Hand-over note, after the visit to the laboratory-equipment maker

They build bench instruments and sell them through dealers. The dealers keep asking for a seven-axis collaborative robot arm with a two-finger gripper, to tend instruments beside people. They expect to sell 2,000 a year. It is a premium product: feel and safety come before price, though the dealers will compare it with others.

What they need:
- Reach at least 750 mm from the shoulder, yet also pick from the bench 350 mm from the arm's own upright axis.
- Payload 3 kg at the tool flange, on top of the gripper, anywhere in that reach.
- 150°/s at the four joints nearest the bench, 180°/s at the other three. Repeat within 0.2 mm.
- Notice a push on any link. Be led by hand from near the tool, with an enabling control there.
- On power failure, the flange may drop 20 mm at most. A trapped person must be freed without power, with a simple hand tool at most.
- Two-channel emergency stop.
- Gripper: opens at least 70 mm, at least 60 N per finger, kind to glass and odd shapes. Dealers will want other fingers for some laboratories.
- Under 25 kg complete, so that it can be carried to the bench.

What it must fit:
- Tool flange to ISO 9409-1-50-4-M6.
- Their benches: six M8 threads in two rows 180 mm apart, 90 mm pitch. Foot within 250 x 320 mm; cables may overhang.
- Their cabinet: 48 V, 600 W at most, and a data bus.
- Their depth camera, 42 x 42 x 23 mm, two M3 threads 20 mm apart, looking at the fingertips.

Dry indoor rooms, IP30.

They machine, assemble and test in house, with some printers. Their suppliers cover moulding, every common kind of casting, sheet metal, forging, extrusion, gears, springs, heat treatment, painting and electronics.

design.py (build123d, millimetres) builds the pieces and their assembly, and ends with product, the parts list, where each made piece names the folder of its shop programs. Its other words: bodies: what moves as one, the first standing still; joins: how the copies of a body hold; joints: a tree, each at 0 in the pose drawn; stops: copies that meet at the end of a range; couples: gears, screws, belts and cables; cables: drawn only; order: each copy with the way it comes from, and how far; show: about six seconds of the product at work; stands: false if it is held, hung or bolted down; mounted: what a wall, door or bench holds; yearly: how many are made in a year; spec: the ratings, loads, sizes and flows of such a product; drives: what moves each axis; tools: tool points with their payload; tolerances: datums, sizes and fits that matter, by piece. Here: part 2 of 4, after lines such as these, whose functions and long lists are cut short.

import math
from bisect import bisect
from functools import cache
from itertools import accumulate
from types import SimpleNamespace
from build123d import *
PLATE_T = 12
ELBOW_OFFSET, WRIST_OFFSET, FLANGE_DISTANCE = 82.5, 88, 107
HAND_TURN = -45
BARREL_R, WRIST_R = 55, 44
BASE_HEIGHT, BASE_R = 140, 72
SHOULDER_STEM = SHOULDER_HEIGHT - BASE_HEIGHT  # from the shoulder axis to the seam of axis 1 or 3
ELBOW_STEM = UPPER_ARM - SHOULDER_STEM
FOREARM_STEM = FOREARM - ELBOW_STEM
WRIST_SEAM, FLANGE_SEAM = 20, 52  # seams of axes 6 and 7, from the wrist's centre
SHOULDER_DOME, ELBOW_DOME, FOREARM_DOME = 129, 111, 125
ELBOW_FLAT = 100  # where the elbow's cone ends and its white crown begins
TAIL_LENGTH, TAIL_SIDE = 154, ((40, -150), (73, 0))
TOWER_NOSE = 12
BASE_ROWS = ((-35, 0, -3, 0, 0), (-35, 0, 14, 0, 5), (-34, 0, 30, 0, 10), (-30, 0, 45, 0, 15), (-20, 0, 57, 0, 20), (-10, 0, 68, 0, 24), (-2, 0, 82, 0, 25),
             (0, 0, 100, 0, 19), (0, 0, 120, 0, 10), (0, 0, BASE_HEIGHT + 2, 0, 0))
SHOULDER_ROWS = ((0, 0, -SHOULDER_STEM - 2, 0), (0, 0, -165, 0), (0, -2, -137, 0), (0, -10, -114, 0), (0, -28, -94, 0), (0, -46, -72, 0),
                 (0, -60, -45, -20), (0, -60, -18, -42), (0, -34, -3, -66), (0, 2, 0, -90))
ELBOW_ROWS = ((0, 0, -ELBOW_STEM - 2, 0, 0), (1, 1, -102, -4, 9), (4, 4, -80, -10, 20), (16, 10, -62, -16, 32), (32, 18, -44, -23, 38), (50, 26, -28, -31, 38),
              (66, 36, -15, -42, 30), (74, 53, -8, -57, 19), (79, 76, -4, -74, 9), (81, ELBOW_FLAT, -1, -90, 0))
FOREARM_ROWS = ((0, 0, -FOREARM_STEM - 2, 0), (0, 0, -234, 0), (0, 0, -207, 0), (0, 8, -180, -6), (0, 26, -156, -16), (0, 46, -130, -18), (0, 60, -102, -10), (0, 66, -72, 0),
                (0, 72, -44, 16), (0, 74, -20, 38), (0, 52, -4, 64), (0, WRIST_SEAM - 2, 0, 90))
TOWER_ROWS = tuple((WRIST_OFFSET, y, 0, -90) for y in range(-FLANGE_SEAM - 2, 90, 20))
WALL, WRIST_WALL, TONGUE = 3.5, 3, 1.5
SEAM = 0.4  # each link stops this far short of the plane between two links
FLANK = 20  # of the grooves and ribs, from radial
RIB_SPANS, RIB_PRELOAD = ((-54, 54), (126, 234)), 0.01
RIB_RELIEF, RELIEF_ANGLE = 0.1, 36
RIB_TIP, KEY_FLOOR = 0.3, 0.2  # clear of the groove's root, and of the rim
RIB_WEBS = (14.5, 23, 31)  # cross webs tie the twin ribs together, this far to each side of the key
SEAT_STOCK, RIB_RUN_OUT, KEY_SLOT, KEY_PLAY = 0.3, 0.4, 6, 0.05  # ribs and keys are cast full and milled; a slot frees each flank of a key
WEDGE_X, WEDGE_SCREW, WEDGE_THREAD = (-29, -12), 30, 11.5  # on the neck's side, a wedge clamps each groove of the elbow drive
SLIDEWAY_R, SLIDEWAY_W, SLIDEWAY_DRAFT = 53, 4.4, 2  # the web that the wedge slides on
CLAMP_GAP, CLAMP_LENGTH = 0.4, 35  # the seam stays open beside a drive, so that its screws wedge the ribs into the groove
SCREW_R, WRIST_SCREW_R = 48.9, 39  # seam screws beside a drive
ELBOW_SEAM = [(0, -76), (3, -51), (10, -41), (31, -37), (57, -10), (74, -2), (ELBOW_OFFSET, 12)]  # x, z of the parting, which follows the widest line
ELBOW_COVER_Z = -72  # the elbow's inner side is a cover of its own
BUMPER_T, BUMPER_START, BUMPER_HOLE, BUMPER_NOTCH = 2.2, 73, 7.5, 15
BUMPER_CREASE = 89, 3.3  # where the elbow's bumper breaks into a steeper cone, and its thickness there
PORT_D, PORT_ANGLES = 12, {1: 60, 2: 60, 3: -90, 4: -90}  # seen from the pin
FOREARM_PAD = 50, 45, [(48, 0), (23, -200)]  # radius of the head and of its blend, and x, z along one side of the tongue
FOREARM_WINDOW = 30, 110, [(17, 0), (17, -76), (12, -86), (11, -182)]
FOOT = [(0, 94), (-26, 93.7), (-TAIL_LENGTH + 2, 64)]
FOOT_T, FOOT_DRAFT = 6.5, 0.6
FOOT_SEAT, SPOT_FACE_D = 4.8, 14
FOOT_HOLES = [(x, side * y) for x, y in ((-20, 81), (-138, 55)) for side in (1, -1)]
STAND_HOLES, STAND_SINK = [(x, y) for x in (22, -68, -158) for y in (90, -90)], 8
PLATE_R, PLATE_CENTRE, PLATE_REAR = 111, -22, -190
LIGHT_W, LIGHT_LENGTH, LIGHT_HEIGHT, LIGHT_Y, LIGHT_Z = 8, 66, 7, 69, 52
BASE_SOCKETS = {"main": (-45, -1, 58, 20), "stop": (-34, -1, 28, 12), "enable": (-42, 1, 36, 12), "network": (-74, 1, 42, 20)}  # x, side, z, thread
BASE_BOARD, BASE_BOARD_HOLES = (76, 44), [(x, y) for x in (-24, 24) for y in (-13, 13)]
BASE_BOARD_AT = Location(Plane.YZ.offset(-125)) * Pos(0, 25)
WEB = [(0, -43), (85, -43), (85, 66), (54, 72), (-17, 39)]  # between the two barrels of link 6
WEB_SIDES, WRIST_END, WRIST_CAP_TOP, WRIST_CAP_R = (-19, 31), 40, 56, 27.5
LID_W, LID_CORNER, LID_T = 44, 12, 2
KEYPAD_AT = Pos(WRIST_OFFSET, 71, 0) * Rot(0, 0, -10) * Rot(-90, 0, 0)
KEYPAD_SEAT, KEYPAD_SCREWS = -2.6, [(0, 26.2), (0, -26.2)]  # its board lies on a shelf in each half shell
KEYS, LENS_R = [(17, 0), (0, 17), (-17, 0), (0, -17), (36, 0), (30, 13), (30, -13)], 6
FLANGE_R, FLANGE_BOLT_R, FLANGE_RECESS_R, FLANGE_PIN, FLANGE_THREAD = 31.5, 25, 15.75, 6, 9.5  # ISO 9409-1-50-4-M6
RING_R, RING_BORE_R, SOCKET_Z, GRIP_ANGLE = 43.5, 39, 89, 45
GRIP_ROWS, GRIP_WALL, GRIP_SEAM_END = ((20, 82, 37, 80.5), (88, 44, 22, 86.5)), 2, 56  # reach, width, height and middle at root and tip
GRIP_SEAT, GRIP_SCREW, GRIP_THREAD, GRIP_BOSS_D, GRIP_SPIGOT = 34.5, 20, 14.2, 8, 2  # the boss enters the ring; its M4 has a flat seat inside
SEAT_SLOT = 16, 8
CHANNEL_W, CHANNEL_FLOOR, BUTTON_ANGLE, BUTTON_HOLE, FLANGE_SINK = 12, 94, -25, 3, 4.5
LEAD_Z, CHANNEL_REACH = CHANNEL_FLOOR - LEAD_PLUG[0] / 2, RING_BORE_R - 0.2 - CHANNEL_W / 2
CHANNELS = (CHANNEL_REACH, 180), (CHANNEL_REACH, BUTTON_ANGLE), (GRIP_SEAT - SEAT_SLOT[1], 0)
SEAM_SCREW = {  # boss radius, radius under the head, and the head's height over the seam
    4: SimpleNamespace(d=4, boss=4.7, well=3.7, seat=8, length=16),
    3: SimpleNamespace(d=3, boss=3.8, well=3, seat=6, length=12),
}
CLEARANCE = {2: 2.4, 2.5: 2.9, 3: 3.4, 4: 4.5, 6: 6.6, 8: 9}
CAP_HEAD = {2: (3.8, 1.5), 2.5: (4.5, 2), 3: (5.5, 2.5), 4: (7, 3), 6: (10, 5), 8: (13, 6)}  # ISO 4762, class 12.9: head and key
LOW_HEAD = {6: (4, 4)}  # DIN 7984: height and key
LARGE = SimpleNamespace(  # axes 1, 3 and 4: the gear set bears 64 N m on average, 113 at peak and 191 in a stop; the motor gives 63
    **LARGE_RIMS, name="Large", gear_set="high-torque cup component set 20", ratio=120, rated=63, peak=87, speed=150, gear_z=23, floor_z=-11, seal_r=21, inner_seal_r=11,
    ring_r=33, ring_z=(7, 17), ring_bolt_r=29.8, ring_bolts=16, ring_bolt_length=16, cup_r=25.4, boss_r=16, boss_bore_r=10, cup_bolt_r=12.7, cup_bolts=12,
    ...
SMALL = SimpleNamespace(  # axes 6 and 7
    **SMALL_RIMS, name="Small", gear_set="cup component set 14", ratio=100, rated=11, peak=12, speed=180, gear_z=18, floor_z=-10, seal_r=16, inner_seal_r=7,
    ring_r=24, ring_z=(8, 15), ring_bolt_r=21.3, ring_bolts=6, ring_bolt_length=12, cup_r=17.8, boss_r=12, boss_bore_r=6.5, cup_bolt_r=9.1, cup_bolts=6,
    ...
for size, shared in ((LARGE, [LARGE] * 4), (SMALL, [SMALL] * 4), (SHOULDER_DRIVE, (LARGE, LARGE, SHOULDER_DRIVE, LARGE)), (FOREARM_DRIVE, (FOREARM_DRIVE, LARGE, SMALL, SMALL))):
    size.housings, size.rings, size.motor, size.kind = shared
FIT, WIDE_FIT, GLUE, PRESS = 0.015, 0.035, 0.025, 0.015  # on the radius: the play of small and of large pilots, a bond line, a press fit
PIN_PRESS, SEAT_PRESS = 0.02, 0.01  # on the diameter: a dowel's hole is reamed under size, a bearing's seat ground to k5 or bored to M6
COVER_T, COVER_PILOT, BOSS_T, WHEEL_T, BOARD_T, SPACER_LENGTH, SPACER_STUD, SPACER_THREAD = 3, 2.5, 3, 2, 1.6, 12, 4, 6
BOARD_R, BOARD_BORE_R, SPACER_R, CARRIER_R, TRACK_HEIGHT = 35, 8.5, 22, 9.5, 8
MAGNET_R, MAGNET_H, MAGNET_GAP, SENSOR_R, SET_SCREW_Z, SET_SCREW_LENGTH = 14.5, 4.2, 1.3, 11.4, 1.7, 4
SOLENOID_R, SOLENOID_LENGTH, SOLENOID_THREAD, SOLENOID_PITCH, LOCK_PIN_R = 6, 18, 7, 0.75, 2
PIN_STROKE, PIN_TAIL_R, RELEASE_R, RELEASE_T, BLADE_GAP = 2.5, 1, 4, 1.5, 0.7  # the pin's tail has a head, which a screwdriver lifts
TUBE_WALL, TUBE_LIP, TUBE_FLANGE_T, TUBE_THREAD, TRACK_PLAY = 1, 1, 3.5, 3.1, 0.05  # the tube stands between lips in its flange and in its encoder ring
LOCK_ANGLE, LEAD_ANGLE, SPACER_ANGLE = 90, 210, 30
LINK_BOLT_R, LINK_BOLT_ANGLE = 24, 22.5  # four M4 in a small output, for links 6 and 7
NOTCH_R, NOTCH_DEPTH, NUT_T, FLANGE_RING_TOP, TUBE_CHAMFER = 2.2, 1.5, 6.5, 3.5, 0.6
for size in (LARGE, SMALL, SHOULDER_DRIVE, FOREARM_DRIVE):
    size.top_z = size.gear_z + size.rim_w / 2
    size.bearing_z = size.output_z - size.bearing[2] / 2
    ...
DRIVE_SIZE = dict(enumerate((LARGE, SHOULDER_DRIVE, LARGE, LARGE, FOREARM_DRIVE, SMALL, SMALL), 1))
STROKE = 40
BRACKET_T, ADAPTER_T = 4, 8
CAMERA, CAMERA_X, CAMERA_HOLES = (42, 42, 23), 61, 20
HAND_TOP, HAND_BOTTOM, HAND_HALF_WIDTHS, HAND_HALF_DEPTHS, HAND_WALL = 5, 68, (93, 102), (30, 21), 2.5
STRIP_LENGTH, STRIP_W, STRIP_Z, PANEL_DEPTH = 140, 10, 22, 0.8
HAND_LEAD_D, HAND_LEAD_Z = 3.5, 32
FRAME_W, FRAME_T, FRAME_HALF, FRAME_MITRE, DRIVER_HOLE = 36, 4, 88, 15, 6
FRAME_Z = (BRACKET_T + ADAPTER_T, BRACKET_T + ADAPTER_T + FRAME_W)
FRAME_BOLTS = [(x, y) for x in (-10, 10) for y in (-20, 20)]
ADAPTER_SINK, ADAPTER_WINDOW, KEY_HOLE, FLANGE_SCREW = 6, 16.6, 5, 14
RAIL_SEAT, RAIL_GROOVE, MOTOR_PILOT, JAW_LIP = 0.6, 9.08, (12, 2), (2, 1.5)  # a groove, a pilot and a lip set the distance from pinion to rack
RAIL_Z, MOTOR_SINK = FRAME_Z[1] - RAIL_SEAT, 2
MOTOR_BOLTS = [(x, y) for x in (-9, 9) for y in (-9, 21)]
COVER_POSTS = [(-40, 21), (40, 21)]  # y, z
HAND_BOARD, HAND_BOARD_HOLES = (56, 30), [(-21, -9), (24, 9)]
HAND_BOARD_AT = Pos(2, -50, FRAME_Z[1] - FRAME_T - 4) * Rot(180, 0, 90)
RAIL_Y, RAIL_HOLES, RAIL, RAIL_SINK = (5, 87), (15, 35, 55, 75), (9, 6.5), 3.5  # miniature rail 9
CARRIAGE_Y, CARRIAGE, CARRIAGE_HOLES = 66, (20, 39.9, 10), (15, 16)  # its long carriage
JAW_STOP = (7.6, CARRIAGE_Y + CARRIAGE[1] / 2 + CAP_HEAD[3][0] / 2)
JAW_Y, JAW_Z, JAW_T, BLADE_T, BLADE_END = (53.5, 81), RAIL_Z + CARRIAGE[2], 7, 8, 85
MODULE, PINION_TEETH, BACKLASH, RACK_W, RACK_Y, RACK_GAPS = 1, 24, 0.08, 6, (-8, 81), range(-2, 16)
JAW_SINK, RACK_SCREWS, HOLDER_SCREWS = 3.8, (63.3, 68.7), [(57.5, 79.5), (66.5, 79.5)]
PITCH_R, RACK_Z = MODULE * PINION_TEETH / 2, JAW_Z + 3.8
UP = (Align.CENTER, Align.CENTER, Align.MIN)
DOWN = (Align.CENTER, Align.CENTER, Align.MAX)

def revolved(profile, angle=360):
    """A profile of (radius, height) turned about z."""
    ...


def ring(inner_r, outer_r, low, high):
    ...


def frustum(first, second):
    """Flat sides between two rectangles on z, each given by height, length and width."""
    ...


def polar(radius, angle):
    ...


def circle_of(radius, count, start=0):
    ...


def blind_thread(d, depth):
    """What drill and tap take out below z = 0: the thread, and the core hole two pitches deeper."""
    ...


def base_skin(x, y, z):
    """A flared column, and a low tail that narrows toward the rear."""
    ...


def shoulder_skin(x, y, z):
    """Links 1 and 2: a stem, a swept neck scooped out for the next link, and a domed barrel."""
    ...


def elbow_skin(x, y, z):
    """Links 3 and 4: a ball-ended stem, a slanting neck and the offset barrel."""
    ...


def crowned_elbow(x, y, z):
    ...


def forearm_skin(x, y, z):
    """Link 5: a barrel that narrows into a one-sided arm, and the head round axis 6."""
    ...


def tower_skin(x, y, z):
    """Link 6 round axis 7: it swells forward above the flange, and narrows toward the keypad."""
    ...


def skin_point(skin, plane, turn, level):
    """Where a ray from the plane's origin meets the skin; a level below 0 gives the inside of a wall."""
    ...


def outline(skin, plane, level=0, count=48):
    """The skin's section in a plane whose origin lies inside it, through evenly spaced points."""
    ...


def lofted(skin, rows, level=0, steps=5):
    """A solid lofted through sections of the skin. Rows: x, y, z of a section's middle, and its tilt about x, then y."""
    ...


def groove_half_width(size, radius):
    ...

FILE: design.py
def make_rotor(size):
    with BuildPart() as rotor:
        low, high = size.rotor_z
        add(revolved([(size.rotor_seat_r, low, 0.4), (size.gap_r - 0.5, low), (size.gap_r - 0.5, high), (size.rotor_seat_r, high)]))
        with Locations((0, 0, low)), PolarLocations(size.gap_r, 10, 18):
            Box(5, 0.6, 60, mode=Mode.SUBTRACT)  # between the ten magnets
    return rotor.part


def encoder_ring(profile, screw_z):
    with BuildPart() as hub:
        add(revolved(profile))
        with Locations(Plane.YZ), Locations((0, screw_z)):
            Cylinder(1, MAGNET_R + 1, align=UP, mode=Mode.SUBTRACT)  # M2, for the set screw
    return hub.part


def make_motor_magnet(size):
    lip = MAGNET_H - 0.8
    return encoder_ring([(size.magnet_seat_r, 0, 0.2), (MAGNET_R, 0), (MAGNET_R, MAGNET_H), (size.bore_r, MAGNET_H), (size.bore_r, lip), (size.magnet_seat_r, lip)], SET_SCREW_Z)


def make_output_magnet(size):
    """Its lip seats on the tube's end. Two sensors half a turn apart read it, so that what run-out is left cancels."""
    bore_r, lip_r, top = size.tube_r + FIT, size.tube_r - TUBE_WALL, TRACK_HEIGHT - MAGNET_GAP
    return encoder_ring([(bore_r, 0, 0.3), (MAGNET_R, 0), (MAGNET_R, MAGNET_H), (CARRIER_R, MAGNET_H), (CARRIER_R, top, 0.3),
                         (lip_r, top, TUBE_CHAMFER), (lip_r, top - TUBE_LIP), (bore_r, top - TUBE_LIP)], MAGNET_H - SET_SCREW_Z)


def solenoid_place(size):
    return Rot(0, 0, LOCK_ANGLE) * Pos(size.pin_r, 0, size.case_z + COVER_T)


def make_solenoid():
    """Its nose screws into the motor cover, which it seats on at z = 0."""
    nose, guide_r, tail_r = -COVER_T - 1, LOCK_PIN_R + 0.05, PIN_TAIL_R + 0.05
    return revolved([(guide_r, nose), (SOLENOID_THREAD / 2, nose), (SOLENOID_THREAD / 2, 0), (SOLENOID_R, 0), (SOLENOID_R, SOLENOID_LENGTH, 0.5),
                     (tail_r, SOLENOID_LENGTH), (tail_r, SOLENOID_LENGTH - 1), (2.55, SOLENOID_LENGTH - 1), (2.55, 1), (guide_r, 1)])


def make_lock_pin():
    """Drawn under power: without it, the spring drives the pin down into the lock wheel. A 3.5 mm blade under its head lifts it again in a quarter turn."""
    head = SOLENOID_LENGTH + BLADE_GAP + PIN_STROKE
    return revolved([(0, -COVER_T - 1.5), (LOCK_PIN_R, -COVER_T - 1.5, 0.3), (LOCK_PIN_R, 3.5), (2.5, 3.5), (2.5, 11),
                     (PIN_TAIL_R, 11), (PIN_TAIL_R, head), (RELEASE_R, head, 0.5), (RELEASE_R, head + RELEASE_T), (0, head + RELEASE_T)])


def make_lock_spring():
    return ring(1.8, 2.3, 11, SOLENOID_LENGTH - 1)


def make_cap_screw(d, length, low_head=False):
    head_d, key = CAP_HEAD[d]
    height, key = LOW_HEAD[d] if low_head else (d, key)
    with BuildPart() as screw:
        add(revolved([(0, -length), (d / 2, -length, 0.12 * d), (d / 2, 0), (head_d / 2, 0), (head_d / 2, height, 0.08 * d), (0, height)]))
        with BuildSketch(Plane.XY.offset(height)):
            RegularPolygon(key / 2, 6, major_radius=False)
        extrude(amount=-0.55 * height, mode=Mode.SUBTRACT)
    return screw.part


def make_set_screw():
    with BuildPart() as screw:
        add(revolved([(0, -SET_SCREW_LENGTH), (1, -SET_SCREW_LENGTH, 0.24), (1, 0), (0, 0)]))
        with BuildSketch():
            RegularPolygon(0.45, 6, major_radius=False)
        extrude(amount=-1.5, mode=Mode.SUBTRACT)
    return screw.part


def make_dowel(d, length):
    return revolved([(0, 0), (d / 2, 0, 0.1 * d), (d / 2, length, 0.1 * d), (0, length)])


def make_spacer():
    with BuildPart() as spacer:
        with BuildSketch():
            RegularPolygon(2.75, 6, major_radius=False)
        extrude(amount=SPACER_LENGTH)
        add(revolved([(0, -SPACER_STUD), (1.5, -SPACER_STUD, 0.3), (1.5, 0), (0, 0)]))
        with Locations((0, 0, SPACER_LENGTH)):
            Hole(1.5, SPACER_THREAD)
    return spacer.part


# ================================================================ Link shells
def facing(origin, way, across=(1, 0, 0)):
    return Location(Plane(origin, x_dir=across, z_dir=way))


X, Y, Z = Vector(1, 0, 0), Vector(0, 1, 0), Vector(0, 0, 1)
# Axis: the link that holds the drive's gear housing, and the seam in that link's shell, with z pointing into it.
GEAR_MOUTH = {
    1: (1, facing((0, 0, -SHOULDER_STEM), Z)), 2: (2, facing((0, 0, 0), -Y)), 3: (3, facing((0, 0, -ELBOW_STEM), Z, -X)),
    4: (4, facing((ELBOW_OFFSET, 0, 0), Y)), 5: (4, facing((0, 0, -ELBOW_STEM), Z, -X)), 6: (5, facing((0, WRIST_SEAM, 0), Y, -X)),
    7: (6, facing((WRIST_OFFSET, -FLANGE_SEAM, 0), Y, Z)),
}
# The same for the link on the drive's output.
OUTPUT_MOUTH = {
    1: (0, facing((0, 0, BASE_HEIGHT), -Z)), 2: (1, facing((0, 0, 0), -Y)), 3: (2, facing((0, 0, -SHOULDER_STEM), Z)),
    4: (3, facing((ELBOW_OFFSET, 0, 0), Y)), 5: (5, facing((0, 0, -FOREARM_STEM), Z)),
    6: (6, Pos(0, 0, -WRIST_SEAM) * Rot(0, 0, LINK_BOLT_ANGLE)), 7: (7, Pos(0, 0, FLANGE_SEAM)),
}
NECK_SCREWS = [(-58, SCREW_R), (-123, 0), (-65, -92), (14, -101)]
ELBOW_SCREWS = [(55, SCREW_R), (104, 12), (86, -40)]
COVER_SCREWS = [(-46, -53), (-32, -33)]
FREE_SCREWS = {  # across the seam, besides those at the drives: thread, then y and z (x and y on link 6)
    0: [(4, side * y, z) for side in (1, -1) for y, z in ((67.5, 12), (63, 93))],
    1: [(4, *at) for at in NECK_SCREWS], 2: [(4, *at) for at in NECK_SCREWS],
    3: [(4, *at) for at in ELBOW_SCREWS + COVER_SCREWS], 4: [(4, *at) for at in ELBOW_SCREWS + COVER_SCREWS],
    5: [(4, 49, -215), (4, -18.5, -164), (3, 46.5, -78), (3, 80, -96), (3, 108.5, 31.5)],
    6: [(3, 135.5, 52), (3, 46, 62)],
}


def grooves_of(link):
    """Seam, drive size, depth behind the seam and barrel radius of each groove that a link clamps."""
    for mouths, depth in ((GEAR_MOUTH, lambda size: size.gear_z), (OUTPUT_MOUTH, lambda size: -size.output_z)):
        for axis, (owner, mouth) in mouths.items():
            if owner == link and not (mouths is OUTPUT_MOUTH and axis >= 6):
                yield mouth, DRIVE_SIZE[axis], depth(DRIVE_SIZE[axis]), BARREL_R if axis <= 5 else WRIST_R


@cache
def seam_screws(link):
    """Each screw's place on the parting, with z toward its head, its sizes, the piece under its head and the one that is tapped."""
    pull, across = (Z, X) if link == 6 else (X, Y)
    spots = []
    for mouth, _, depth, radius in grooves_of(link):
        d, reach = (4, SCREW_R) if radius == BARREL_R else (3, WRIST_SCREW_R)
        spots += [(d, (mouth * Pos(0, side * reach, depth)).position) for side in (1, -1)]
    if link in (3, 4):  # under the elbow barrel a wedge takes the place of the seam screw
        spots = [(d, at) for d, at in spots if at.X < 1 or at.Z > 0]
    for d, u, v in FREE_SCREWS[link]:
        spots.append((d, Vector(u, v, 0) if link == 6 else Vector(ELBOW_OFFSET if link in (3, 4) and u > 0 else 0, u, v)))
    screws = []
    for d, at in spots:
        head, tapped, toward = "front", "rear", pull
        if link in (3, 4):  # turned round, since the other elbow link stands before the front shell
            head, tapped, toward = "rear", "cover" if (at.Y, at.Z) in COVER_SCREWS else "front", -pull
        screws.append(SimpleNamespace(at=facing(at, toward, across), head=head, tapped=tapped, **vars(SEAM_SCREW[d])))
    return screws


def rib_half_width(size, radius):
    return groove_half_width(size, radius) + RIB_PRELOAD


def at_elbow(link, mouth):
    return link in (3, 4) and mouth.position.X > 0


def rib_spans(link, mouth):
    return (RIB_SPANS[0], (180, RIB_SPANS[1][1])) if at_elbow(link, mouth) else RIB_SPANS


def clamp_ribs(size, depth, reach, spans):
    """Twin ribs that wedge into a drive's groove, each pair with a key for a notch in the rim, as they are cast."""
    tip, rim = size.root_r + RIB_TIP, size.rim_r + RIB_RUN_OUT - SEAT_STOCK / math.tan(math.radians(FLANK))
    half_tip, half_rim = (rib_half_width(size, r) + SEAT_STOCK for r in (tip, rim))
    gap = revolved([(tip - 1, -2.25), (reach + 3, -1.3), (reach + 3, 1.3), (tip - 1, 2.25)])
    for y in (side * y for side in (1, -1) for y in RIB_WEBS if y < 0.71 * tip):
        edges = [(-reach - 4, 1.9), (0, 0.6), (reach + 4, 1.9), (reach + 4, -1.9), (0, -0.6), (-reach - 4, -1.9)]
        gap -= Solid.extrude(Face(Wire.make_polygon([(x, y + half, -3) for x, half in edges])), Z * 6)
    key_rows = [(tip + 0.1, size.notch - 0.6, size.rim_w - 0.6), (tip + 0.9, size.notch + 2 * SEAT_STOCK, size.rim_w - 0.5), (reach - 0.6, size.notch + 2, size.rim_w + 0.2)]
    key = Plane.YZ * (frustum(*key_rows[:2]) + frustum(*key_rows[1:]))
    ribs = []
    for way, (start, end) in zip((0, 180), spans):
        flank = [(tip, half_tip), (rim, half_rim), (reach, half_rim + 0.03 * (reach - rim))]
        rib = Rot(0, 0, (start + end) / 2) * revolved([*((r, -h) for r, h in flank), *flank[::-1]], end - start)
        ribs += (Pos(0, 0, depth) * (rib + Rot(0, 0, way) * key - gap)).solids()
    return ribs


def flank_cut(size, side, start, end, relief=0):
    cone = [(r, rib_half_width(size, r) - relief) for r in (size.root_r, size.rim_r + RIB_RUN_OUT + 0.6)]
    cone += [(r, z + 2 * SEAT_STOCK) for r, z in cone[::-1]]
    return Rot(0, 0, (start + end) / 2) * revolved([(r, side * z) for r, z in cone], end - start)


def seat_cuts(link, half):
    """What the mill takes off a half shell's ribs and keys: the flanks of the groove's cone, their reliefs, and a slot on each side of each key."""
    flanks, reliefs, slots = [], [], []
    for mouth, size, depth, _ in grooves_of(link):
        middle, key_half, floor = mouth * Pos(0, 0, depth), (size.notch - KEY_PLAY) / 2, size.rim_r + KEY_FLOOR
        keys = Solid.make_box(120, size.notch + KEY_SLOT, 30, Plane((-60, -(size.notch + KEY_SLOT) / 2, -15)))
        turned = (Plane(mouth).x_dir.dot(Z if link == 6 else X) > 0) == (half == "rear")
        key, (start, end) = 180 * turned, rib_spans(link, mouth)[turned]
        for side in (1, -1):
            flanks += (middle * (flank_cut(size, side, start - 1, end + 1) - keys)).solids()
            reliefs += (middle * (flank_cut(size, side, max(start, key - RELIEF_ANGLE), key + RELIEF_ANGLE, RIB_RELIEF) - keys)).solids()
            corner = (size.root_r - 2, side * (key_half + KEY_SLOT / 2) - KEY_SLOT / 2, -size.rim_w / 2 - 0.3)
            slots.append(middle * Rot(0, 0, key) * Solid.make_box(floor - corner[0], KEY_SLOT, size.rim_w + 0.6, Plane(corner)))
    return flanks[0].fuse(*flanks[1:], *reliefs, *slots).solids()


def wedge_place(link):
    """In the middle of an elbow link's groove, with y toward the neck."""
    return next(mouth * Pos(0, 0, depth) for mouth, _, depth, _ in grooves_of(link) if at_elbow(link, mouth))


def wedge_screws(link, side="front"):
    """It draws the wedge toward the front shell."""
    if link not in (3, 4) or side != "front":
        return []
    return [SimpleNamespace(at=wedge_place(link) * facing((0, SCREW_R, 0), X, Z), head="front", tapped="wedge", **vars(SEAM_SCREW[4]))]


def slideway_y(x):
    return SLIDEWAY_R - x * math.tan(math.radians(SLIDEWAY_DRAFT))


def slideway():
    ends = [(WEDGE_X[0] - 1, SLIDEWAY_W / 2), (14, SLIDEWAY_W / 2 + 1.1)]
    return Solid.make_loft([Wire.make_polygon([(x, slideway_y(x), -half), (x, 125, -half), (x, 125, half), (x, slideway_y(x), half)]) for x, half in ends], ruled=True)


def wedge_outline():
    rear, nose = WEDGE_X
    with BuildSketch() as plan:
        Polygon((rear, 0), (nose, 0), (nose, slideway_y(nose)), (rear, slideway_y(rear)), align=None)
        Circle(LARGE.root_r + RIB_TIP, mode=Mode.SUBTRACT)
        fillet(plan.vertices(), 0.8)
    return plan.sketch


def wedge_flanks():
    flank = [(r, rib_half_width(LARGE, min(r, LARGE.rim_r + RIB_RUN_OUT))) for r in (LARGE.root_r, LARGE.rim_r + RIB_RUN_OUT, 70)]
    return revolved([*((r, -z) for r, z in flank), *flank[::-1]])


WEDGE_NOSE = facing((WEDGE_X[1], SCREW_R, 0), X, Z)


def make_wedge():
    """A piece of rib that slides into the groove from the side."""
    with BuildPart() as wedge:
        extrude(wedge_outline(), LARGE.rim_w, both=True)
        add(wedge_flanks(), mode=Mode.INTERSECT)
        with Locations(WEDGE_NOSE):
            add(blind_thread(4, WEDGE_THREAD), mode=Mode.SUBTRACT)
    return wedge.part


def mouth_room(radius, depth=4):
    """Ends a shell at its seam, with a face that is dished for draft."""
    return revolved([(0, -depth - 3), (radius + 1.5, -depth), (radius + 1.5, SEAM - 0.25), (radius - 6, SEAM + 1), (0, SEAM + 1)])


def front_region(link, side):
    """All that lies before a link's parting. Two of the tapped bosses end in tongues, which locate the other shell by its deeper pockets."""
    if link == 6:
        region = Solid.make_box(500, 500, 200, Plane((-250, -250, 0)))
    elif link in (3, 4):
        seam = [(0, -600), *ELBOW_SEAM, (ELBOW_OFFSET, 500), (300, 500), (300, -600)]
        region = Solid.make_loft([Wire.make_polygon([(x, y, z - lean * y) for x, z in seam]) for y, lean in ((-100, 2.3), (-3, 0.68), (200, 0.68))], ruled=True)
    else:
        region = Solid.make_box(250, 600, 800, Plane((0, -300, -450)))
    first, *_, last = [screw for screw in screws_in(link, "front") if link not in (3, 4) or screw.at.position.Y < 40]
    depth = TONGUE + (CLAMP_GAP + 0.2) * (side == first.head)
    if side == first.head:
        opened = Pos(Plane(first.at).z_dir * CLAMP_GAP) * region
        strips = [mouth * Solid.make_box(20, 180, CLAMP_LENGTH + 1, Plane((-10, -90, -1))) for mouth, *_ in grooves_of(link)]
        region = region.cut(*(strip - opened for strip in strips)) if side == "front" else region.fuse(*(strip & opened for strip in strips))
    tongues = [screw.at * Solid.make_cone(screw.well, screw.well - 0.4, depth + 1, Plane.XY.offset(-1)) for screw in (first, last)]
    return region.cut(*tongues) if first.tapped == "rear" else region.fuse(*tongues)


def egg(radius, z):
    """The outline of the wrist's top: round behind, drawn out in front."""
    plane = Plane.XY.offset(z)
    return Wire([Edge.make_ellipse(radius + TOWER_NOSE, radius, plane, -90, 90), Edge.make_circle(radius, plane, 90, 270)])


def base_bodies():
    with BuildPart() as foot:
        with BuildSketch(Plane.XY.offset(-2.5)) as plan:
            Polygon(*FOOT, *[(x, -y) for x, y in FOOT[::-1]], align=None)
            fillet(plan.vertices().filter_by(lambda corner: corner.X < -1), 10)
        extrude(amount=12)
        split(bisect_by=Plane(Pos(0, 0, FOOT_T) * Rot(0, -FOOT_DRAFT, 0)), keep=Keep.BOTTOM)
    post = revolved([(0, -34), (3.4, -34), (2.8, 0), (1.3, 0), (1.2, -9), (0, -9)])  # for the base board
    notch = [(0, LIGHT_Z - LIGHT_LENGTH / 2 - 0.3), (0, LIGHT_Z + LIGHT_LENGTH / 2 + 0.3), (-LIGHT_W, LIGHT_Z + LIGHT_LENGTH / 2), (-LIGHT_W, LIGHT_Z - LIGHT_LENGTH / 2)]
    lights = Solid.extrude(Face(Wire.make_polygon([(x, -80, z) for x, z in notch])), (0, 160, 0))
    ground = Solid.make_box(260, 220, 8, Plane((-170, -110, -8)))
    outer = lofted(base_skin, BASE_ROWS) + foot.part
    return outer, lofted(base_skin, BASE_ROWS, -WALL), [BASE_BOARD_AT * Pos(x, y) * post for x, y in BASE_BOARD_HOLES], [ground, lights]


def elbow_crown(edge_r, edge_y, top):
    with BuildPart() as dome:
        with BuildSketch():
            with BuildLine():
                Polyline((0, top), (0, edge_y - 7), (edge_r + 1.2, edge_y - 7), (edge_r, edge_y))
                TangentArc((0, top), (edge_r, edge_y), tangent=(1, 0))
            make_face()
        revolve(axis=Axis.Y)
    return Pos(ELBOW_OFFSET, 0, 0) * dome.part


@cache
def elbow_bodies():
    outer = lofted(elbow_skin, ELBOW_ROWS) + elbow_crown(36.8, ELBOW_FLAT + 1, ELBOW_DOME)
    room = lofted(elbow_skin, ELBOW_ROWS, -WALL) + elbow_crown(32.4, ELBOW_FLAT + 0.3, ELBOW_DOME - WALL)
    return outer, room, [], []


def elbow_opening():
    """Where the inner cover sits: without this opening the two elbow links could not be closed round their drive."""
    ends = [(x, 0.014 * (ELBOW_OFFSET - x), ELBOW_COVER_Z + 0.03 * (x - 60)) for x in (-10, 220)]
    return Solid.make_loft([Wire.make_polygon([(x, -80, z), (x, y, z), (x, y, 0), (x, -80, 0)]) for x, y, z in ends], ruled=True)


def wrist_web(inset):
    halves = []
    for height, edge in zip(WEB_SIDES, (5, 12)):
        with BuildPart() as half:
            with BuildSketch():
                Polygon(*WEB, align=None)
                if inset:
                    offset(amount=-inset, kind=Kind.INTERSECTION)
            extrude(amount=height - math.copysign(inset, height), taper=1.5)
            fillet(half.edges().group_by(Axis.Z)[-1 if height > 0 else 0], edge - inset)
        halves.append(half.part)
    return halves[0] + halves[1]


def wrist_bodies():
    """Link 6: the tower round axis 7, a web, and a barrel whose cross wall is bolted to the output of axis 6."""
    seat, inner_r, start = -WRIST_SEAM - SMALL.end_z, WRIST_R - WRIST_WALL, -WRIST_SEAM - 2
    barrel = revolved([(0, start), (WRIST_R - 0.4, start), (WRIST_R, 0), (WRIST_R - 0.7, WRIST_END), (0, WRIST_END)])
    cup = revolved([(0, seat + WALL), (inner_r - 1.2, seat + WALL), (inner_r - 0.6, WRIST_END + 1), (0, WRIST_END + 1)])
    pilot = [(SMALL.cone_r + r, seat - z) for r, z in ((2.6, 0), (2.4, 1.8), (0.25, 1.8), (0.1, 0))]  # centres the link on the output
    bore = revolved([(0, start), (inner_r - 0.5, start), (inner_r, 0), (inner_r - 0.4, seat), *pilot, (0, seat)])
    cup_wall = revolved([(0, seat), (WRIST_R - 1.2, seat), (WRIST_R - 0.6, WRIST_END), (0, WRIST_END)])
    outer = lofted(tower_skin, TOWER_ROWS) + (barrel + wrist_web(0) - cup)
    room = lofted(tower_skin, TOWER_ROWS, -WRIST_WALL) + (wrist_web(WRIST_WALL) - cup_wall + bore)
    top = KEYPAD_AT * Solid.make_loft([egg(30, -1.5), egg(52, 2.2), egg(52, 28), egg(30, 32)], ruled=True)
    with BuildPart() as cable_way:
        with BuildSketch(Plane.XY.offset(seat - 2)):
            with PolarLocations(26, 1, 45):
                SlotCenterToCenter(36, 10)
        extrude(amount=14.5, taper=3)
        with Locations((0, 0, seat - 2)):
            Cone(SMALL.foot_r + 0.5, SMALL.foot_r, WALL + 3, align=UP)
            with PolarLocations(LINK_BOLT_R, 4):
                Cone(2.45, 2.2, WALL + 3, align=UP)
    tie = Pos(WRIST_OFFSET - inner_r - 0.5, -39) * revolved([(0, -35), (3.8, -35), (2.8, 0), (3.8, 35), (0, 35)])  # from a screw boss to the wall
    shelf = Solid.make_loft([Wire.make_polygon([(x, y, KEYPAD_SEAT - z) for x, z in ((-half, 0), (half, 0), (half, thick), (-half, thick))])
                             for y, half, thick in ((23.5, 5, 4.2), (39, 13, 5.2))], ruled=True)
    return outer, room, [tie, KEYPAD_AT * shelf, KEYPAD_AT * Rot(0, 0, 180) * shelf], [top, *cable_way.part.solids()]


@cache
def link_casting(link):
    """A link before it is parted: its outer body, the room inside, and the openings at its ends."""
    if link in (1, 2, 5):
        skin, rows = (forearm_skin, FOREARM_ROWS) if link == 5 else (shoulder_skin, SHOULDER_ROWS)
        outer, room, inside, openings = lofted(skin, rows), lofted(skin, rows, -WALL), [], []
    else:
        outer, room, inside, openings = {0: base_bodies, 3: elbow_bodies, 4: elbow_bodies, 6: wrist_bodies}[link]()
    inside, openings = list(inside), list(openings)
    for mouth, size, depth, radius in grooves_of(link):
        reach = radius + (21 if at_elbow(link, mouth) else 6)
        inside += [mouth * rib for rib in clamp_ribs(size, depth, reach, rib_spans(link, mouth))]
        openings.append(mouth * mouth_room(radius, 62 if at_elbow(link, mouth) else 4))
    if link in (3, 4):
        inside.append(wedge_place(link) * slideway())
    if link == 6:
        openings.append(OUTPUT_MOUTH[6][1] * mouth_room(WRIST_R))
    for screw in seam_screws(link) + wedge_screws(link):
        length = 40 if link == 0 else 58
        behind = [(0, 0)] if screw.tapped == "wedge" else [(0, -length), (screw.boss + 0.03 * length, -length)]
        inside.append(screw.at * revolved([*behind, (screw.boss, 0), (screw.boss + 0.03 * length, length), (0, length)]))
    room = room.cut(*inside)
    return SimpleNamespace(outer=outer, room=room, openings=openings, wall=outer.cut(room).cut(*openings))


def screws_in(link, side):
    return [screw for screw in seam_screws(link) if side in (screw.tapped, screw.head)]


def screw_wells(link, side):
    """The wells that core each boss from outside; on one side, the screw's head sits in it."""
    wells, skin = [], (base_skin, shoulder_skin, shoulder_skin, crowned_elbow, crowned_elbow, forearm_skin, None)[link]
    for screw in screws_in(link, side) + wedge_screws(link, side):
        place, well = screw.at * Rot(180 * (side == screw.tapped), 0, 0) * Pos(0, 0, screw.seat), Solid.make_cone(screw.well, screw.well + 1.1, 55)

        def wall(angle, height):
            return -skin(*(place * Pos(*polar(screw.well + 0.02 * height, angle), height)).position)

        if skin:  # notched where the well would leave a feather edge
            outward = min(range(2, 360, 5), key=lambda angle: wall(angle, 6))
            start = next(height for height in range(1, 55) if wall(outward, height + 1) < 0.9)
            notch = frustum(*[(height, 3 + 0.04 * height, 1.2 * screw.well + 0.04 * height) for height in (start, 54)])
            well = well.fuse(Rot(0, 0, outward) * Pos(screw.well, 0) * notch)
        wells.append(place * well)
    return wells


def socket_place(name):
    """On the base's side, with z pointing out."""
    x, side, z, _ = BASE_SOCKETS[name]
    (rear_y, rear_x), (front_y, _) = TAIL_SIDE
    taper = (rear_y - front_y) / rear_x
    return facing((x, side * (front_y + taper * x + 0.08), z), (-taper, side, 0), Z)


def keypad_screw(side):
    return KEYPAD_AT * Pos(*KEYPAD_SCREWS[side == "front"], KEYPAD_SEAT)


def release_ports(link, side):
    """On the skin, with z pointing out, level with the head of the brake pin that rides in the link."""
    if link not in PORT_ANGLES or side != ("front" if link == 4 else "rear"):
        return []
    skin = shoulder_skin if link < 3 else elbow_skin
    aim = GEAR_MOUTH[link][1] * solenoid_place(DRIVE_SIZE[link]) * Pos(0, 0, SOLENOID_LENGTH + 1) * Rot(0, 0, PORT_ANGLES[link])
    middle = Vector(skin_point(skin, Plane(aim), 0, -WALL / 2))
    out = Vector([skin(*(middle + step * 0.1)) - skin(*(middle - step * 0.1)) for step in (X, Y, Z)])
    return [Location(Plane(skin_point(skin, Plane(middle, out, out.cross(Z)), 0, 0), z_dir=out))]


def make_shell(link, side):
    """The front or rear half shell of a link, or the inner cover of an elbow link."""
    casting = link_casting(link)
    with BuildPart() as shell:
        add(casting.wall)
        add(front_region(link, side), mode=Mode.SUBTRACT if side == "rear" else Mode.INTERSECT)
        if link in (3, 4) and side != "rear":
            add(elbow_opening(), mode=Mode.INTERSECT if side == "cover" else Mode.SUBTRACT)
        if side != "cover":
            add(seat_cuts(link, side), mode=Mode.SUBTRACT)
        holes = [s.at * Solid.make_cylinder((s.d if side == s.tapped else CLEARANCE[s.d]) / 2, 20, Plane.XY.offset(-10)) for s in screws_in(link, side) + wedge_screws(link, side)]
        holes += [port * Solid.make_cylinder(PORT_D / 2, 8, Plane.XY.offset(-6)) for port in release_ports(link, side)]
        add(holes, mode=Mode.SUBTRACT)
        add(screw_wells(link, side), mode=Mode.SUBTRACT)
        if link == 6:
            add(keypad_screw(side) * Solid.make_cylinder(1, 8, Plane.XY.offset(-7)), mode=Mode.SUBTRACT)
        if (link, side) == (0, "rear"):
            add([socket_place(name) * Solid.make_cylinder(at[3] / 2, 8, Plane.XY.offset(-6)) for name, at in BASE_SOCKETS.items()], mode=Mode.SUBTRACT)
            with Locations(*[(x, y, FOOT_SEAT) for x, y in FOOT_HOLES]):
                Cylinder(CLEARANCE[8] / 2, FOOT_T, align=DOWN, mode=Mode.SUBTRACT)
                Cylinder(SPOT_FACE_D / 2, FOOT_T, align=UP, mode=Mode.SUBTRACT)
    return shell.part


# ================================================================ Bumpers and covers
def elbow_pad():
    skirt = [[start + k * (end - start) / 3 for start, end in zip((BUMPER_START, BUMPER_T), BUMPER_CREASE)] for k in range(4)]
    rims = [outline(elbow_skin, Plane(facing((80, y, -2), Y, Z)), thickness) for y, thickness in (*skirt, (ELBOW_FLAT + 0.5, BUMPER_T))]
    return Solid.make_loft(rims[:-1]) + Solid.make_loft(rims[-2:])


def make_elbow_bumper():
    with BuildPart() as bumper:
        add(elbow_pad())
        add(elbow_bodies()[0], mode=Mode.SUBTRACT)
        with Locations(Plane.YZ.offset(ELBOW_OFFSET)), Locations(ELBOW_SCREWS[-1]):  # over the wells of a seam screw
            Cylinder(BUMPER_HOLE / 2, 2 * BARREL_R, mode=Mode.SUBTRACT)
        (port,) = release_ports(4, "front")
        out = Plane(port).z_dir
        with Locations(facing(port.position, out, out.cross(Y))):  # round the upper elbow's release port, and open to the rim
            Cylinder(BUMPER_NOTCH / 2, 16, mode=Mode.SUBTRACT)
            Box(BUMPER_NOTCH, 20, 16, align=(Align.CENTER, Align.MIN, Align.CENTER), mode=Mode.SUBTRACT)
    return bumper.part


def keyhole(head_r, blend, side):
    """A prism across the forearm's outer side: round at the head, which blends into a long tongue."""
    with BuildPart() as prism:
        with BuildSketch(Plane.XZ.offset(-30)) as plan:
            Circle(head_r)
            Polygon(*side[::-1], *[(-x, z) for x, z in side], align=None)
            fillet(plan.vertices().filter_by(lambda corner: -head_r < corner.Y < -5), blend)
            fillet(plan.vertices().group_by(Axis.Y)[0], side[-1][0] - 2)
        extrude(amount=-110)
    return prism.part


def under_forearm_bumper():
    edge = [(-100, 120), (BUMPER_START + 2, 120), (BUMPER_START + 2, -50), (45, -205), (45, -300), (-100, -300)]
    return Solid.extrude(Face(Wire.make_polygon([(-120, y, z) for y, z in edge])), (240, 0, 0))


@cache
def forearm_pads():
    """The bumper and the white cover in it, before the forearm is taken out of them."""
    proud, window = lofted(forearm_skin, FOREARM_ROWS, BUMPER_T), keyhole(*FOREARM_WINDOW)
    pad = proud & (keyhole(*FOREARM_PAD) - under_forearm_bumper())
    return pad - window, pad & window


def make_forearm_overlay(index):
    with BuildPart() as overlay:
        add(forearm_pads()[index])
        add(lofted(forearm_skin, FOREARM_ROWS), mode=Mode.SUBTRACT)
    return overlay.part


def wrist_bumper_profile():
    seat_r, window_r, ceiling = WRIST_R - 0.65, LID_W / 2 - 2.5, WRIST_CAP_TOP - LID_T - 1.5
    return [
        (seat_r + 0.15, WRIST_END - 6), (seat_r + 2.2, WRIST_END - 6), (seat_r + 2, WRIST_END + 3, 1), (WRIST_CAP_R, WRIST_CAP_TOP), (window_r, WRIST_CAP_TOP),
        (window_r, ceiling), (WRIST_CAP_R + 0.5, ceiling), (seat_r - 2.5, WRIST_END + 3), (seat_r - 2.4, WRIST_END), (seat_r, WRIST_END),
    ]


def make_wrist_bumper():
    with BuildPart() as bumper:
        add(revolved(wrist_bumper_profile()))
        with BuildSketch(Plane.XY.offset(WRIST_CAP_TOP)):
            RectangleRounded(LID_W + 0.3, LID_W + 0.3, LID_CORNER)
        extrude(amount=-LID_T, mode=Mode.SUBTRACT)
    return bumper.part


def make_wrist_lid():
    with BuildPart() as lid:
        with BuildSketch():
            RectangleRounded(LID_W, LID_W, LID_CORNER)
        extrude(amount=LID_T)
    return lid.part


def keypad_pocket():
    return Solid.make_loft([egg(30, -2), egg(29, 1.4)], ruled=True)

def make_keypad():
    """Four arrow keys round the status light, and three keys on the nose."""
    with BuildPart() as keypad:
        add(Solid.make_loft([egg(33, -1), egg(37.3, -0.27), egg(37, 1.2), egg(34, 2.8), egg(28, 3.4)], ruled=True))
        with Locations(*[(x, y, 2.6) for x, y in KEYS]):
            Cone(6, 4.5, 1.5, align=UP)
        add(keypad_pocket(), mode=Mode.SUBTRACT)
        with Locations(*[(x, y, 1.25) for x, y in KEYS]):  # pips 0.2 over the switches
            Cone(1.2, 1.8, 1, align=UP)
        Hole(LENS_R - 0.2)
    return keypad.part


def make_status_lens():
    """Its skirt stands on the board, and its collar lies under the keypad."""
    return revolved([(LENS_R - 1.2, 0), (LENS_R + 1, 0), (LENS_R + 0.9, 2.4), (LENS_R, 2.4), (LENS_R - 0.05, 5.4), (0, 5.4), (0, 3.6), (LENS_R - 1.7, 3.6)])


def make_keypad_board():
    with BuildPart() as board:
        extrude(Face(egg(32.5, 0)), BOARD_T, dir=Z)
        with Locations(*KEYPAD_SCREWS):
            Hole(CLEARANCE[2] / 2)
    return board.part


# ================================================================ Base
def make_plate():
    with BuildPart() as plate:
        with BuildSketch() as plan:
            with BuildLine():
                Polyline((PLATE_CENTRE, PLATE_R), (PLATE_REAR, PLATE_R), (PLATE_REAR, -PLATE_R), (PLATE_CENTRE, -PLATE_R))
                CenterArc((PLATE_CENTRE, 0), PLATE_R, -90, 180)
            make_face()
            fillet(plan.vertices().group_by(Axis.X)[0], 10)
        extrude(amount=-PLATE_T)
        with Locations(*FOOT_HOLES):
            Hole(4)
        with Locations(*STAND_HOLES):
            CounterBoreHole(CLEARANCE[8] / 2, 7.5, STAND_SINK)
    return plate.part


def make_light_strip():
    with BuildPart() as strip:
        with BuildSketch():
            RectangleRounded(LIGHT_LENGTH - 0.1, LIGHT_W - 0.04, 1)
        extrude(amount=LIGHT_HEIGHT, taper=0.8)
        with BuildSketch():
            RectangleRounded(LIGHT_LENGTH - 3, LIGHT_W - 2.8, 0.6)
        extrude(amount=LIGHT_HEIGHT - 1.5, taper=1, mode=Mode.SUBTRACT)
    return strip.part


def plain_board(size, holes=()):
    with BuildPart() as board:
        with BuildSketch():
            Rectangle(*size)
            for at in holes:
                with Locations(at):
                    Circle(1.6, mode=Mode.SUBTRACT)
        extrude(amount=BOARD_T)
    return board.part


def make_light_board():
    return plain_board((LIGHT_LENGTH - 1, LIGHT_W - 0.4))


def make_base_board():
    return plain_board(BASE_BOARD, BASE_BOARD_HOLES)


# ================================================================ Link 7
def flange_housing_profile():
    top, seat, step = FLANGE_SEAM + SEAM, FLANGE_SEAM - SMALL.end_z, FLANGE_DISTANCE - 6
    pilot_r = SMALL.cone_r + FIT
    return [
        (RING_BORE_R, top, 0.5), (RING_R, top, 0.4), (RING_R, step, 3), (FLANGE_R, step), (FLANGE_R, FLANGE_DISTANCE, 0.5),
        (FLANGE_RECESS_R, FLANGE_DISTANCE, 0.5), (FLANGE_RECESS_R, step), (11, step), (11, step - 3), (SMALL.foot_r + 0.5, step - 3),
        (SMALL.foot_r + 0.5, seat), (pilot_r, seat), (pilot_r, seat - 2, 0.4), (RING_BORE_R, seat - 2),
    ]


def on_the_ring(angle, z):
    """A place on the flange's ring, at an angle from the grip, with z pointing out."""
    return Rot(0, 0, GRIP_ANGLE + angle) * facing((RING_R, 0, z), X, Z)


def make_flange_housing():
    face = Plane.XY.offset(FLANGE_DISTANCE)
    with BuildPart() as housing:
        add(revolved(flange_housing_profile()))
        with Locations(face):
            with PolarLocations(FLANGE_BOLT_R, 4, 45):  # ISO 9409-1-50-4-M6
                add(blind_thread(6, FLANGE_THREAD), mode=Mode.SUBTRACT)
            with Locations((FLANGE_BOLT_R, 0)):
                Hole(FLANGE_PIN / 2, 7)
            with PolarLocations(LINK_BOLT_R, 4, -LINK_BOLT_ANGLE):
                CounterBoreHole(CLEARANCE[4] / 2, 3.75, FLANGE_SINK)
        with BuildSketch(Plane.XY.offset(CHANNEL_FLOOR).rotated((0, 0, GRIP_ANGLE))):  # channels for the leads, and the seat of the grip's screw
            for reach, angle in CHANNELS:
                with PolarLocations(reach / 2, 1, angle):
                    SlotCenterToCenter(reach, CHANNEL_W)
            with Locations((GRIP_SEAT - SEAT_SLOT[1] / 2, 0)):
                SlotOverall(*SEAT_SLOT, rotation=90)
        extrude(amount=-12, mode=Mode.SUBTRACT)
        with Locations(on_the_ring(180, SOCKET_Z)):
            Hole(4, 10)
        with Locations(on_the_ring(BUTTON_ANGLE, LEAD_Z)):
            Hole(BUTTON_HOLE / 2, 10)
        with Locations(on_the_ring(0, SOCKET_Z)):
            Hole(CLEARANCE[4] / 2, 10)
            add(revolved([(0, 1), (GRIP_BOSS_D / 2, 1), (GRIP_BOSS_D / 2, -GRIP_SPIGOT - 0.3), (0, -GRIP_SPIGOT - 0.3 - 0.3 * GRIP_BOSS_D)]), mode=Mode.SUBTRACT)
    return housing.part


def grip_body(inset):
    # The root's corners are only as round as the tip's, so that the grip leaves its die
    with BuildPart() as body:
        for reach, width, height, middle in GRIP_ROWS:
            with BuildSketch(Plane.YZ.offset(reach - inset)), Locations((0, middle)):
                RectangleRounded(width - 1.5 * inset, height - 1.8 * inset, 7.5 - inset)
        loft()
        fillet(body.edges().group_by(Axis.X)[-1], 7 - inset)
    return body.part


def grip_face(reach, side):
    """A place on one flank of the grip (side 1 or -1) or on its top (0), with z pointing out."""
    root, tip = (Vector(x, side * width / 2, middle - height / 2 * (not side)) for x, width, height, middle in GRIP_ROWS)
    along = (tip - root) / (tip.X - root.X)
    return facing(root + along * (reach - root.X), along.cross(-Z * side if side else -Y), along)


GRIP_BUTTONS = [(58, 1), (58, -1), (60, 0)]


def grip_skin():
    """A seam runs along each flank, from the root to the button."""
    with BuildPart() as skin:
        add(grip_body(0))
        with Locations(*[grip_face(GRIP_SEAM_END, side) * Rot(0, -1, 0) for side in (1, -1)]):
            Box(GRIP_SEAM_END, 0.8, 2, align=(Align.MAX, Align.CENTER, Align.MIN), mode=Mode.SUBTRACT)
    return skin.part


def grip_room():
    """The hollow of the grip, with a screw boss on a web."""
    with BuildPart() as room:
        add(grip_body(GRIP_WALL))
        with BuildSketch(Plane.YZ.offset(RING_R - GRIP_SPIGOT)), Locations((0, SOCKET_Z)):
            Circle(GRIP_BOSS_D / 2 - 0.1)
        extrude(amount=50, taper=-0.6, mode=Mode.SUBTRACT)
        with BuildSketch(Plane.YZ.offset(RING_R + 0.2)), Locations((0, SOCKET_Z)):
            Rectangle(3, 14, align=(Align.CENTER, Align.MIN))
        extrude(amount=50, taper=-0.6, mode=Mode.SUBTRACT)
    return room.part


def grip_saddle():
    """The ring that the grip sits on, with room for the boss."""
    with BuildPart() as saddle:
        Cylinder(RING_R, 300, rotation=(0, 0, 180))
        with Locations(facing((RING_R, 0, SOCKET_Z), X, Y)):
            Cylinder(GRIP_BOSS_D / 2 + 1, 4 * GRIP_SPIGOT, mode=Mode.SUBTRACT)
    return saddle.part


def make_grip():
    with BuildPart() as grip:
        add(grip_skin())
        add(grip_room(), mode=Mode.SUBTRACT)
        add(grip_saddle(), mode=Mode.SUBTRACT)
        with Locations(facing((RING_R - GRIP_SPIGOT, 0, SOCKET_Z), -X, Y)):
            add(blind_thread(4, GRIP_THREAD), mode=Mode.SUBTRACT)
        with Locations(*[grip_face(*button) for button in GRIP_BUTTONS]):
            Hole(2, GRIP_WALL + 1)  # for each button's lead
    return grip.part


# ================================================================ Hand
def make_camera_bracket():
    with BuildPart() as bracket:
        with BuildSketch() as plan:
            Circle(FLANGE_R + 1)
            with Locations((CAMERA_X + CAMERA[0] / 2, 0)):
                RectangleRounded(70, CAMERA[1], 4, align=(Align.MAX, Align.CENTER))
            Circle(FLANGE_RECESS_R + 0.15, mode=Mode.SUBTRACT)
            with Locations(*circle_of(FLANGE_BOLT_R, 2), polar(FLANGE_BOLT_R, -HAND_TURN)):
                Circle(CLEARANCE[6] / 2, mode=Mode.SUBTRACT)
            with Locations((CAMERA_X, 0)), GridLocations(0, CAMERA_HOLES, 1, 2):
                Circle(CLEARANCE[3] / 2, mode=Mode.SUBTRACT)
        extrude(plan.sketch, BRACKET_T)
    return bracket.part


def hand_adapter_profile():
    pilot_r, low = FLANGE_RECESS_R - FIT, BRACKET_T + ADAPTER_T
    return [(11, -3), (pilot_r, -3, 0.5), (pilot_r, BRACKET_T), (FLANGE_R, BRACKET_T, 0.4), (FLANGE_R, low, 0.4), (11, low)]


def make_hand_adapter():
    """Mates with ISO 9409-1-50-4-M6."""
    with BuildPart() as adapter:
        add(revolved(hand_adapter_profile()))
        with Locations((0, 0, FRAME_Z[0])):
            with PolarLocations(FLANGE_BOLT_R, 2):
                CounterBoreHole(CLEARANCE[6] / 2, 5.5, ADAPTER_SINK)
            with Locations(polar(FLANGE_BOLT_R, -HAND_TURN)):
                Hole((FLANGE_PIN - PIN_PRESS) / 2)
        with Locations(Pos(0, 0, BRACKET_T) * Rot(180, 0, 0)), Locations(*FRAME_BOLTS):
            CounterBoreHole(CLEARANCE[4] / 2, 3.75, 4.2)
    return adapter.part


def hand_board_posts():
    return [tuple((HAND_BOARD_AT * Pos(*at)).position)[:2] for at in HAND_BOARD_HOLES]


def frame_threads():
    return [(side * x, side * y) for side in (1, -1) for x, y in (*((0, y) for y in RAIL_HOLES), JAW_STOP)] + hand_board_posts()


def make_hand_frame():
    """A channel, open to the front: the motor lies in it and the rails hang under it."""
    lean, half = FRAME_W / 2 * math.tan(math.radians(FRAME_MITRE)), FRAME_W / 2
    with BuildPart() as frame:
        with BuildSketch(Plane.YZ):
            Polygon((lean - FRAME_HALF, FRAME_Z[0]), (FRAME_HALF - lean, FRAME_Z[0]), (FRAME_HALF + lean, FRAME_Z[1]), (-FRAME_HALF - lean, FRAME_Z[1]), align=None)
        extrude(amount=half, both=True)
        with Locations((FRAME_T, 0, FRAME_Z[0] + half)):
            Box(FRAME_W, 4 * FRAME_HALF, FRAME_W - 2 * FRAME_T, mode=Mode.SUBTRACT)
        with Locations((0, 0, FRAME_Z[0])):
            with Locations(*FRAME_BOLTS):
                Hole(2, FRAME_T)
            with Locations(*hand_board_posts()):
                Hole(DRIVER_HOLE / 2, FRAME_T)
        with Locations((0, 0, FRAME_Z[1])):
            with Locations(*frame_threads()):
                Hole(1.5, FRAME_T)
            with Locations(*MOTOR_BOLTS):
                CounterBoreHole(CLEARANCE[3] / 2, 3, MOTOR_SINK, FRAME_T)
            Hole(MOTOR_PILOT[0] / 2, FRAME_T)
            Box(RAIL_GROOVE, 4 * FRAME_HALF, RAIL_SEAT, align=DOWN, mode=Mode.SUBTRACT)
        with BuildSketch(Plane.XY.offset(FRAME_Z[1])), Locations((half, 0)):  # the motor's shaft slides in here
            SlotCenterToCenter(FRAME_W, 8)
        extrude(amount=-FRAME_T, mode=Mode.SUBTRACT)
        with Locations(Plane.YZ.offset(-half)), Locations(*COVER_POSTS):
            Hole(CLEARANCE[3] / 2, FRAME_T)
    return frame.part


def hand_face(inset):
    """All that lies behind the hand's bowed front."""
    middle, end = (depth - inset for depth in HAND_HALF_DEPTHS)
    with BuildPart() as body:
        with BuildSketch():
            with BuildLine():
                ThreePointArc((end, -104), (middle, 0), (end, 104))
                Polyline((end, 104), (-5, 104), (-5, -104), (end, -104))
            make_face()
        extrude(amount=HAND_BOTTOM + 5)
    return body.part


def hand_outline(inset):
    top, bottom = (half - inset for half in HAND_HALF_WIDTHS)
    with BuildSketch(Plane.YZ) as side:
        Polygon((-top, HAND_TOP + inset), (top, HAND_TOP + inset), (bottom, HAND_BOTTOM - inset), (-bottom, HAND_BOTTOM - inset), align=None)
        fillet(side.vertices().group_by(Axis.Y)[-1], max(9 - inset, 3))
        fillet(side.vertices().group_by(Axis.Y)[0], 18 - inset)
    return side.sketch


def hand_body(inset):
    with BuildPart() as body:
        extrude(hand_outline(inset), HAND_HALF_DEPTHS[0] + 2, taper=1)
        add(hand_face(inset), mode=Mode.INTERSECT)
        fillet(body.faces().sort_by(Axis.X)[-1].edges(), 6 - inset)
    return body.part


def hand_cover_bodies():
    """The outer body of a cover, and the room in it with the openings in its rim."""
    with BuildPart() as outer:
        add(hand_body(0))
        with BuildPart(mode=Mode.SUBTRACT):  # sunken panel
            extrude(hand_outline(11), 40)
            add(hand_face(PANEL_DEPTH), mode=Mode.SUBTRACT)
        with Locations(Plane.YZ.offset(FRAME_W / 2 + 2)), Locations(*COVER_POSTS):
            Cone(3, 3.3, 12, align=UP, mode=Mode.SUBTRACT)
    with BuildPart() as room:
        add(hand_body(HAND_WALL))
        with Locations(Plane.YZ.offset(FRAME_W / 2)), Locations(*COVER_POSTS):
            Cone(4.6, 4.9, 12, align=UP, mode=Mode.SUBTRACT)
            Cylinder(CLEARANCE[3] / 2, 5)
        add(revolved([(0, 0), (FLANGE_R + 0.2, 1), (FLANGE_R + 0.2, FRAME_Z[0] + 2.3), (0, FRAME_Z[0] + 3)]))
        with BuildSketch(Plane.YZ), Locations((0, ADAPTER_WINDOW + 1)):
            Rectangle(38, ADAPTER_WINDOW + 2, align=(Align.CENTER, Align.MAX))  # the adapter shows here
        extrude(amount=FLANGE_R + 3, taper=2)
        with BuildSketch(Plane.YZ.offset(FLANGE_BOLT_R - 2)), Locations((0, HAND_BOTTOM - HAND_WALL - 0.2)):
            Rectangle(KEY_HOLE + 2, HAND_BOTTOM - ADAPTER_WINDOW, align=(Align.CENTER, Align.MAX))  # the key's way
        extrude(amount=KEY_HOLE / 2 + 2.2, taper=3)
        with BuildSketch(Plane.YZ), Locations((0, HAND_BOTTOM)), GridLocations(sum(JAW_Y) - STROKE, 0, 2, 1):
            Rectangle(JAW_Y[1] - JAW_Y[0] + STROKE + 1.4, 8)  # the jaws run here
        extrude(amount=BLADE_T / 2 + 0.5, taper=2)
        with Locations((0, -HAND_HALF_WIDTHS[0], HAND_LEAD_Z), (0, HAND_HALF_WIDTHS[0], HAND_LEAD_Z)):
            Cylinder(3.5, 20, rotation=(90, 0, 0))
    return outer.part, room.part


def make_hand_cover():
    outer, room = hand_cover_bodies()
    with BuildPart() as cover:
        add(outer)
        add(room, mode=Mode.SUBTRACT)
        with Locations((FLANGE_BOLT_R, 0, HAND_BOTTOM)):
            Hole(KEY_HOLE / 2, 2 * HAND_WALL)
    return cover.part


def make_hand_strip():
    """A rubber grip strip, which hides the cover screws."""
    with BuildPart() as strip:
        with BuildSketch(Plane.YZ), Locations((0, STRIP_Z)):
            RectangleRounded(STRIP_LENGTH, STRIP_W, 2)
        extrude(amount=40)
        add(hand_face(PANEL_DEPTH - 1.2), mode=Mode.INTERSECT)
        add(hand_face(PANEL_DEPTH), mode=Mode.SUBTRACT)
    return strip.part


def jaw_section(stock=0):
    """A tee with a lip for the carriage's side and a ledge for the rack. Both of their faces are milled."""
    rack_x, foot, side, ledge = PITCH_R - MODULE, JAW_Z + JAW_T, CARRIAGE[0] / 2, RACK_Z - RACK_W / 2
    lip = [(side - stock, JAW_Z), (side - stock, JAW_Z - JAW_LIP[1]), (side + JAW_LIP[0], JAW_Z - JAW_LIP[1]), (side + JAW_LIP[0], ledge), (rack_x + stock, ledge)]
    return [(-rack_x + 0.4, JAW_Z), *lip, (rack_x + stock, foot), (BLADE_T / 2, foot), (BLADE_T / 2, BLADE_END), (-BLADE_T / 2, BLADE_END), (-BLADE_T / 2, foot), (-rack_x + 0.4, foot)]


def carriage_holes():
    return [(x * CARRIAGE_HOLES[0] / 2, CARRIAGE_Y + y * CARRIAGE_HOLES[1] / 2) for x in (-1, 1) for y in (-1, 1)]


def make_jaw():
    with BuildPart() as jaw:
        with BuildSketch(Plane.XZ.offset(-JAW_Y[1])):
            Polygon(*jaw_section(), align=None)
        extrude(amount=JAW_Y[1] - JAW_Y[0])
        with Locations((0, 0, JAW_Z + JAW_T)), Locations(*carriage_holes()):
            Hole(CLEARANCE[3] / 2)
        with BuildSketch(Plane.XY.offset(JAW_Z + JAW_T)):  # seats for the screws' heads, open to the sides
            for x, y in carriage_holes():
                SlotCenterPoint((2 * x, y), (x, y), 6)
        extrude(amount=-JAW_SINK, mode=Mode.SUBTRACT)
        with Locations(Plane.YZ.offset(PITCH_R - MODULE)), Locations(*[(y, RACK_Z) for y in RACK_SCREWS]):
            add(blind_thread(2.5, 5), mode=Mode.SUBTRACT)
        with Locations(Plane.YZ), Locations(*HOLDER_SCREWS):
            Hole(1.5)
    return jaw.part


def make_rack():
    tip_x, flank = PITCH_R - MODULE, math.tan(math.radians(20))
    half = math.pi * MODULE / 4 + BACKLASH / 2
    gap = [(-1.1 * MODULE, -half - 1.1 * MODULE * flank), (1.25 * MODULE, -half + 1.25 * MODULE * flank)]
    with BuildPart() as rack:
        with BuildSketch(Plane.XY.offset(RACK_Z)):
            with Locations((tip_x, RACK_Y[0])):
                Rectangle(RACK_W, RACK_Y[1] - RACK_Y[0], align=Align.MIN)
            with Locations(*[(PITCH_R, k * math.pi * MODULE) for k in RACK_GAPS]):
                Polygon(*gap, *[(x, -y) for x, y in gap[::-1]], align=None, mode=Mode.SUBTRACT)
        extrude(amount=RACK_W / 2, both=True)
        with Locations(Plane.YZ.offset(PITCH_R)), Locations(*[(y, RACK_Z) for y in RACK_SCREWS]):
            Hole(CLEARANCE[2.5] / 2)
    return rack.part


def make_pinion():
    base_r, root_r, tip_r = PITCH_R * math.cos(math.radians(20)), PITCH_R - 1.25 * MODULE, PITCH_R + MODULE

    def half_angle(radius):
        roll = [math.tan(a) - a for a in (math.radians(20), math.acos(min(base_r / radius, 1)))]
        return math.degrees((math.pi * MODULE / 4 - BACKLASH / 2) / PITCH_R + roll[0] - roll[1])

    flank = [polar(r, -half_angle(r)) for r in (root_r - 0.3, base_r, PITCH_R - 0.35, PITCH_R, PITCH_R + 0.5, tip_r)]
    with BuildPart() as pinion:
        with BuildSketch():
            Circle(root_r)
            with PolarLocations(0, PINION_TEETH):
                Polygon(*flank, *[(x, -y) for x, y in flank[::-1]], align=None)
            Circle(3, mode=Mode.SUBTRACT)
            Rectangle(4, 2, align=(Align.MIN, Align.CENTER), mode=Mode.SUBTRACT)  # keyway to DIN 6885
        extrude(amount=RACK_W / 2, both=True)
    return pinion.part
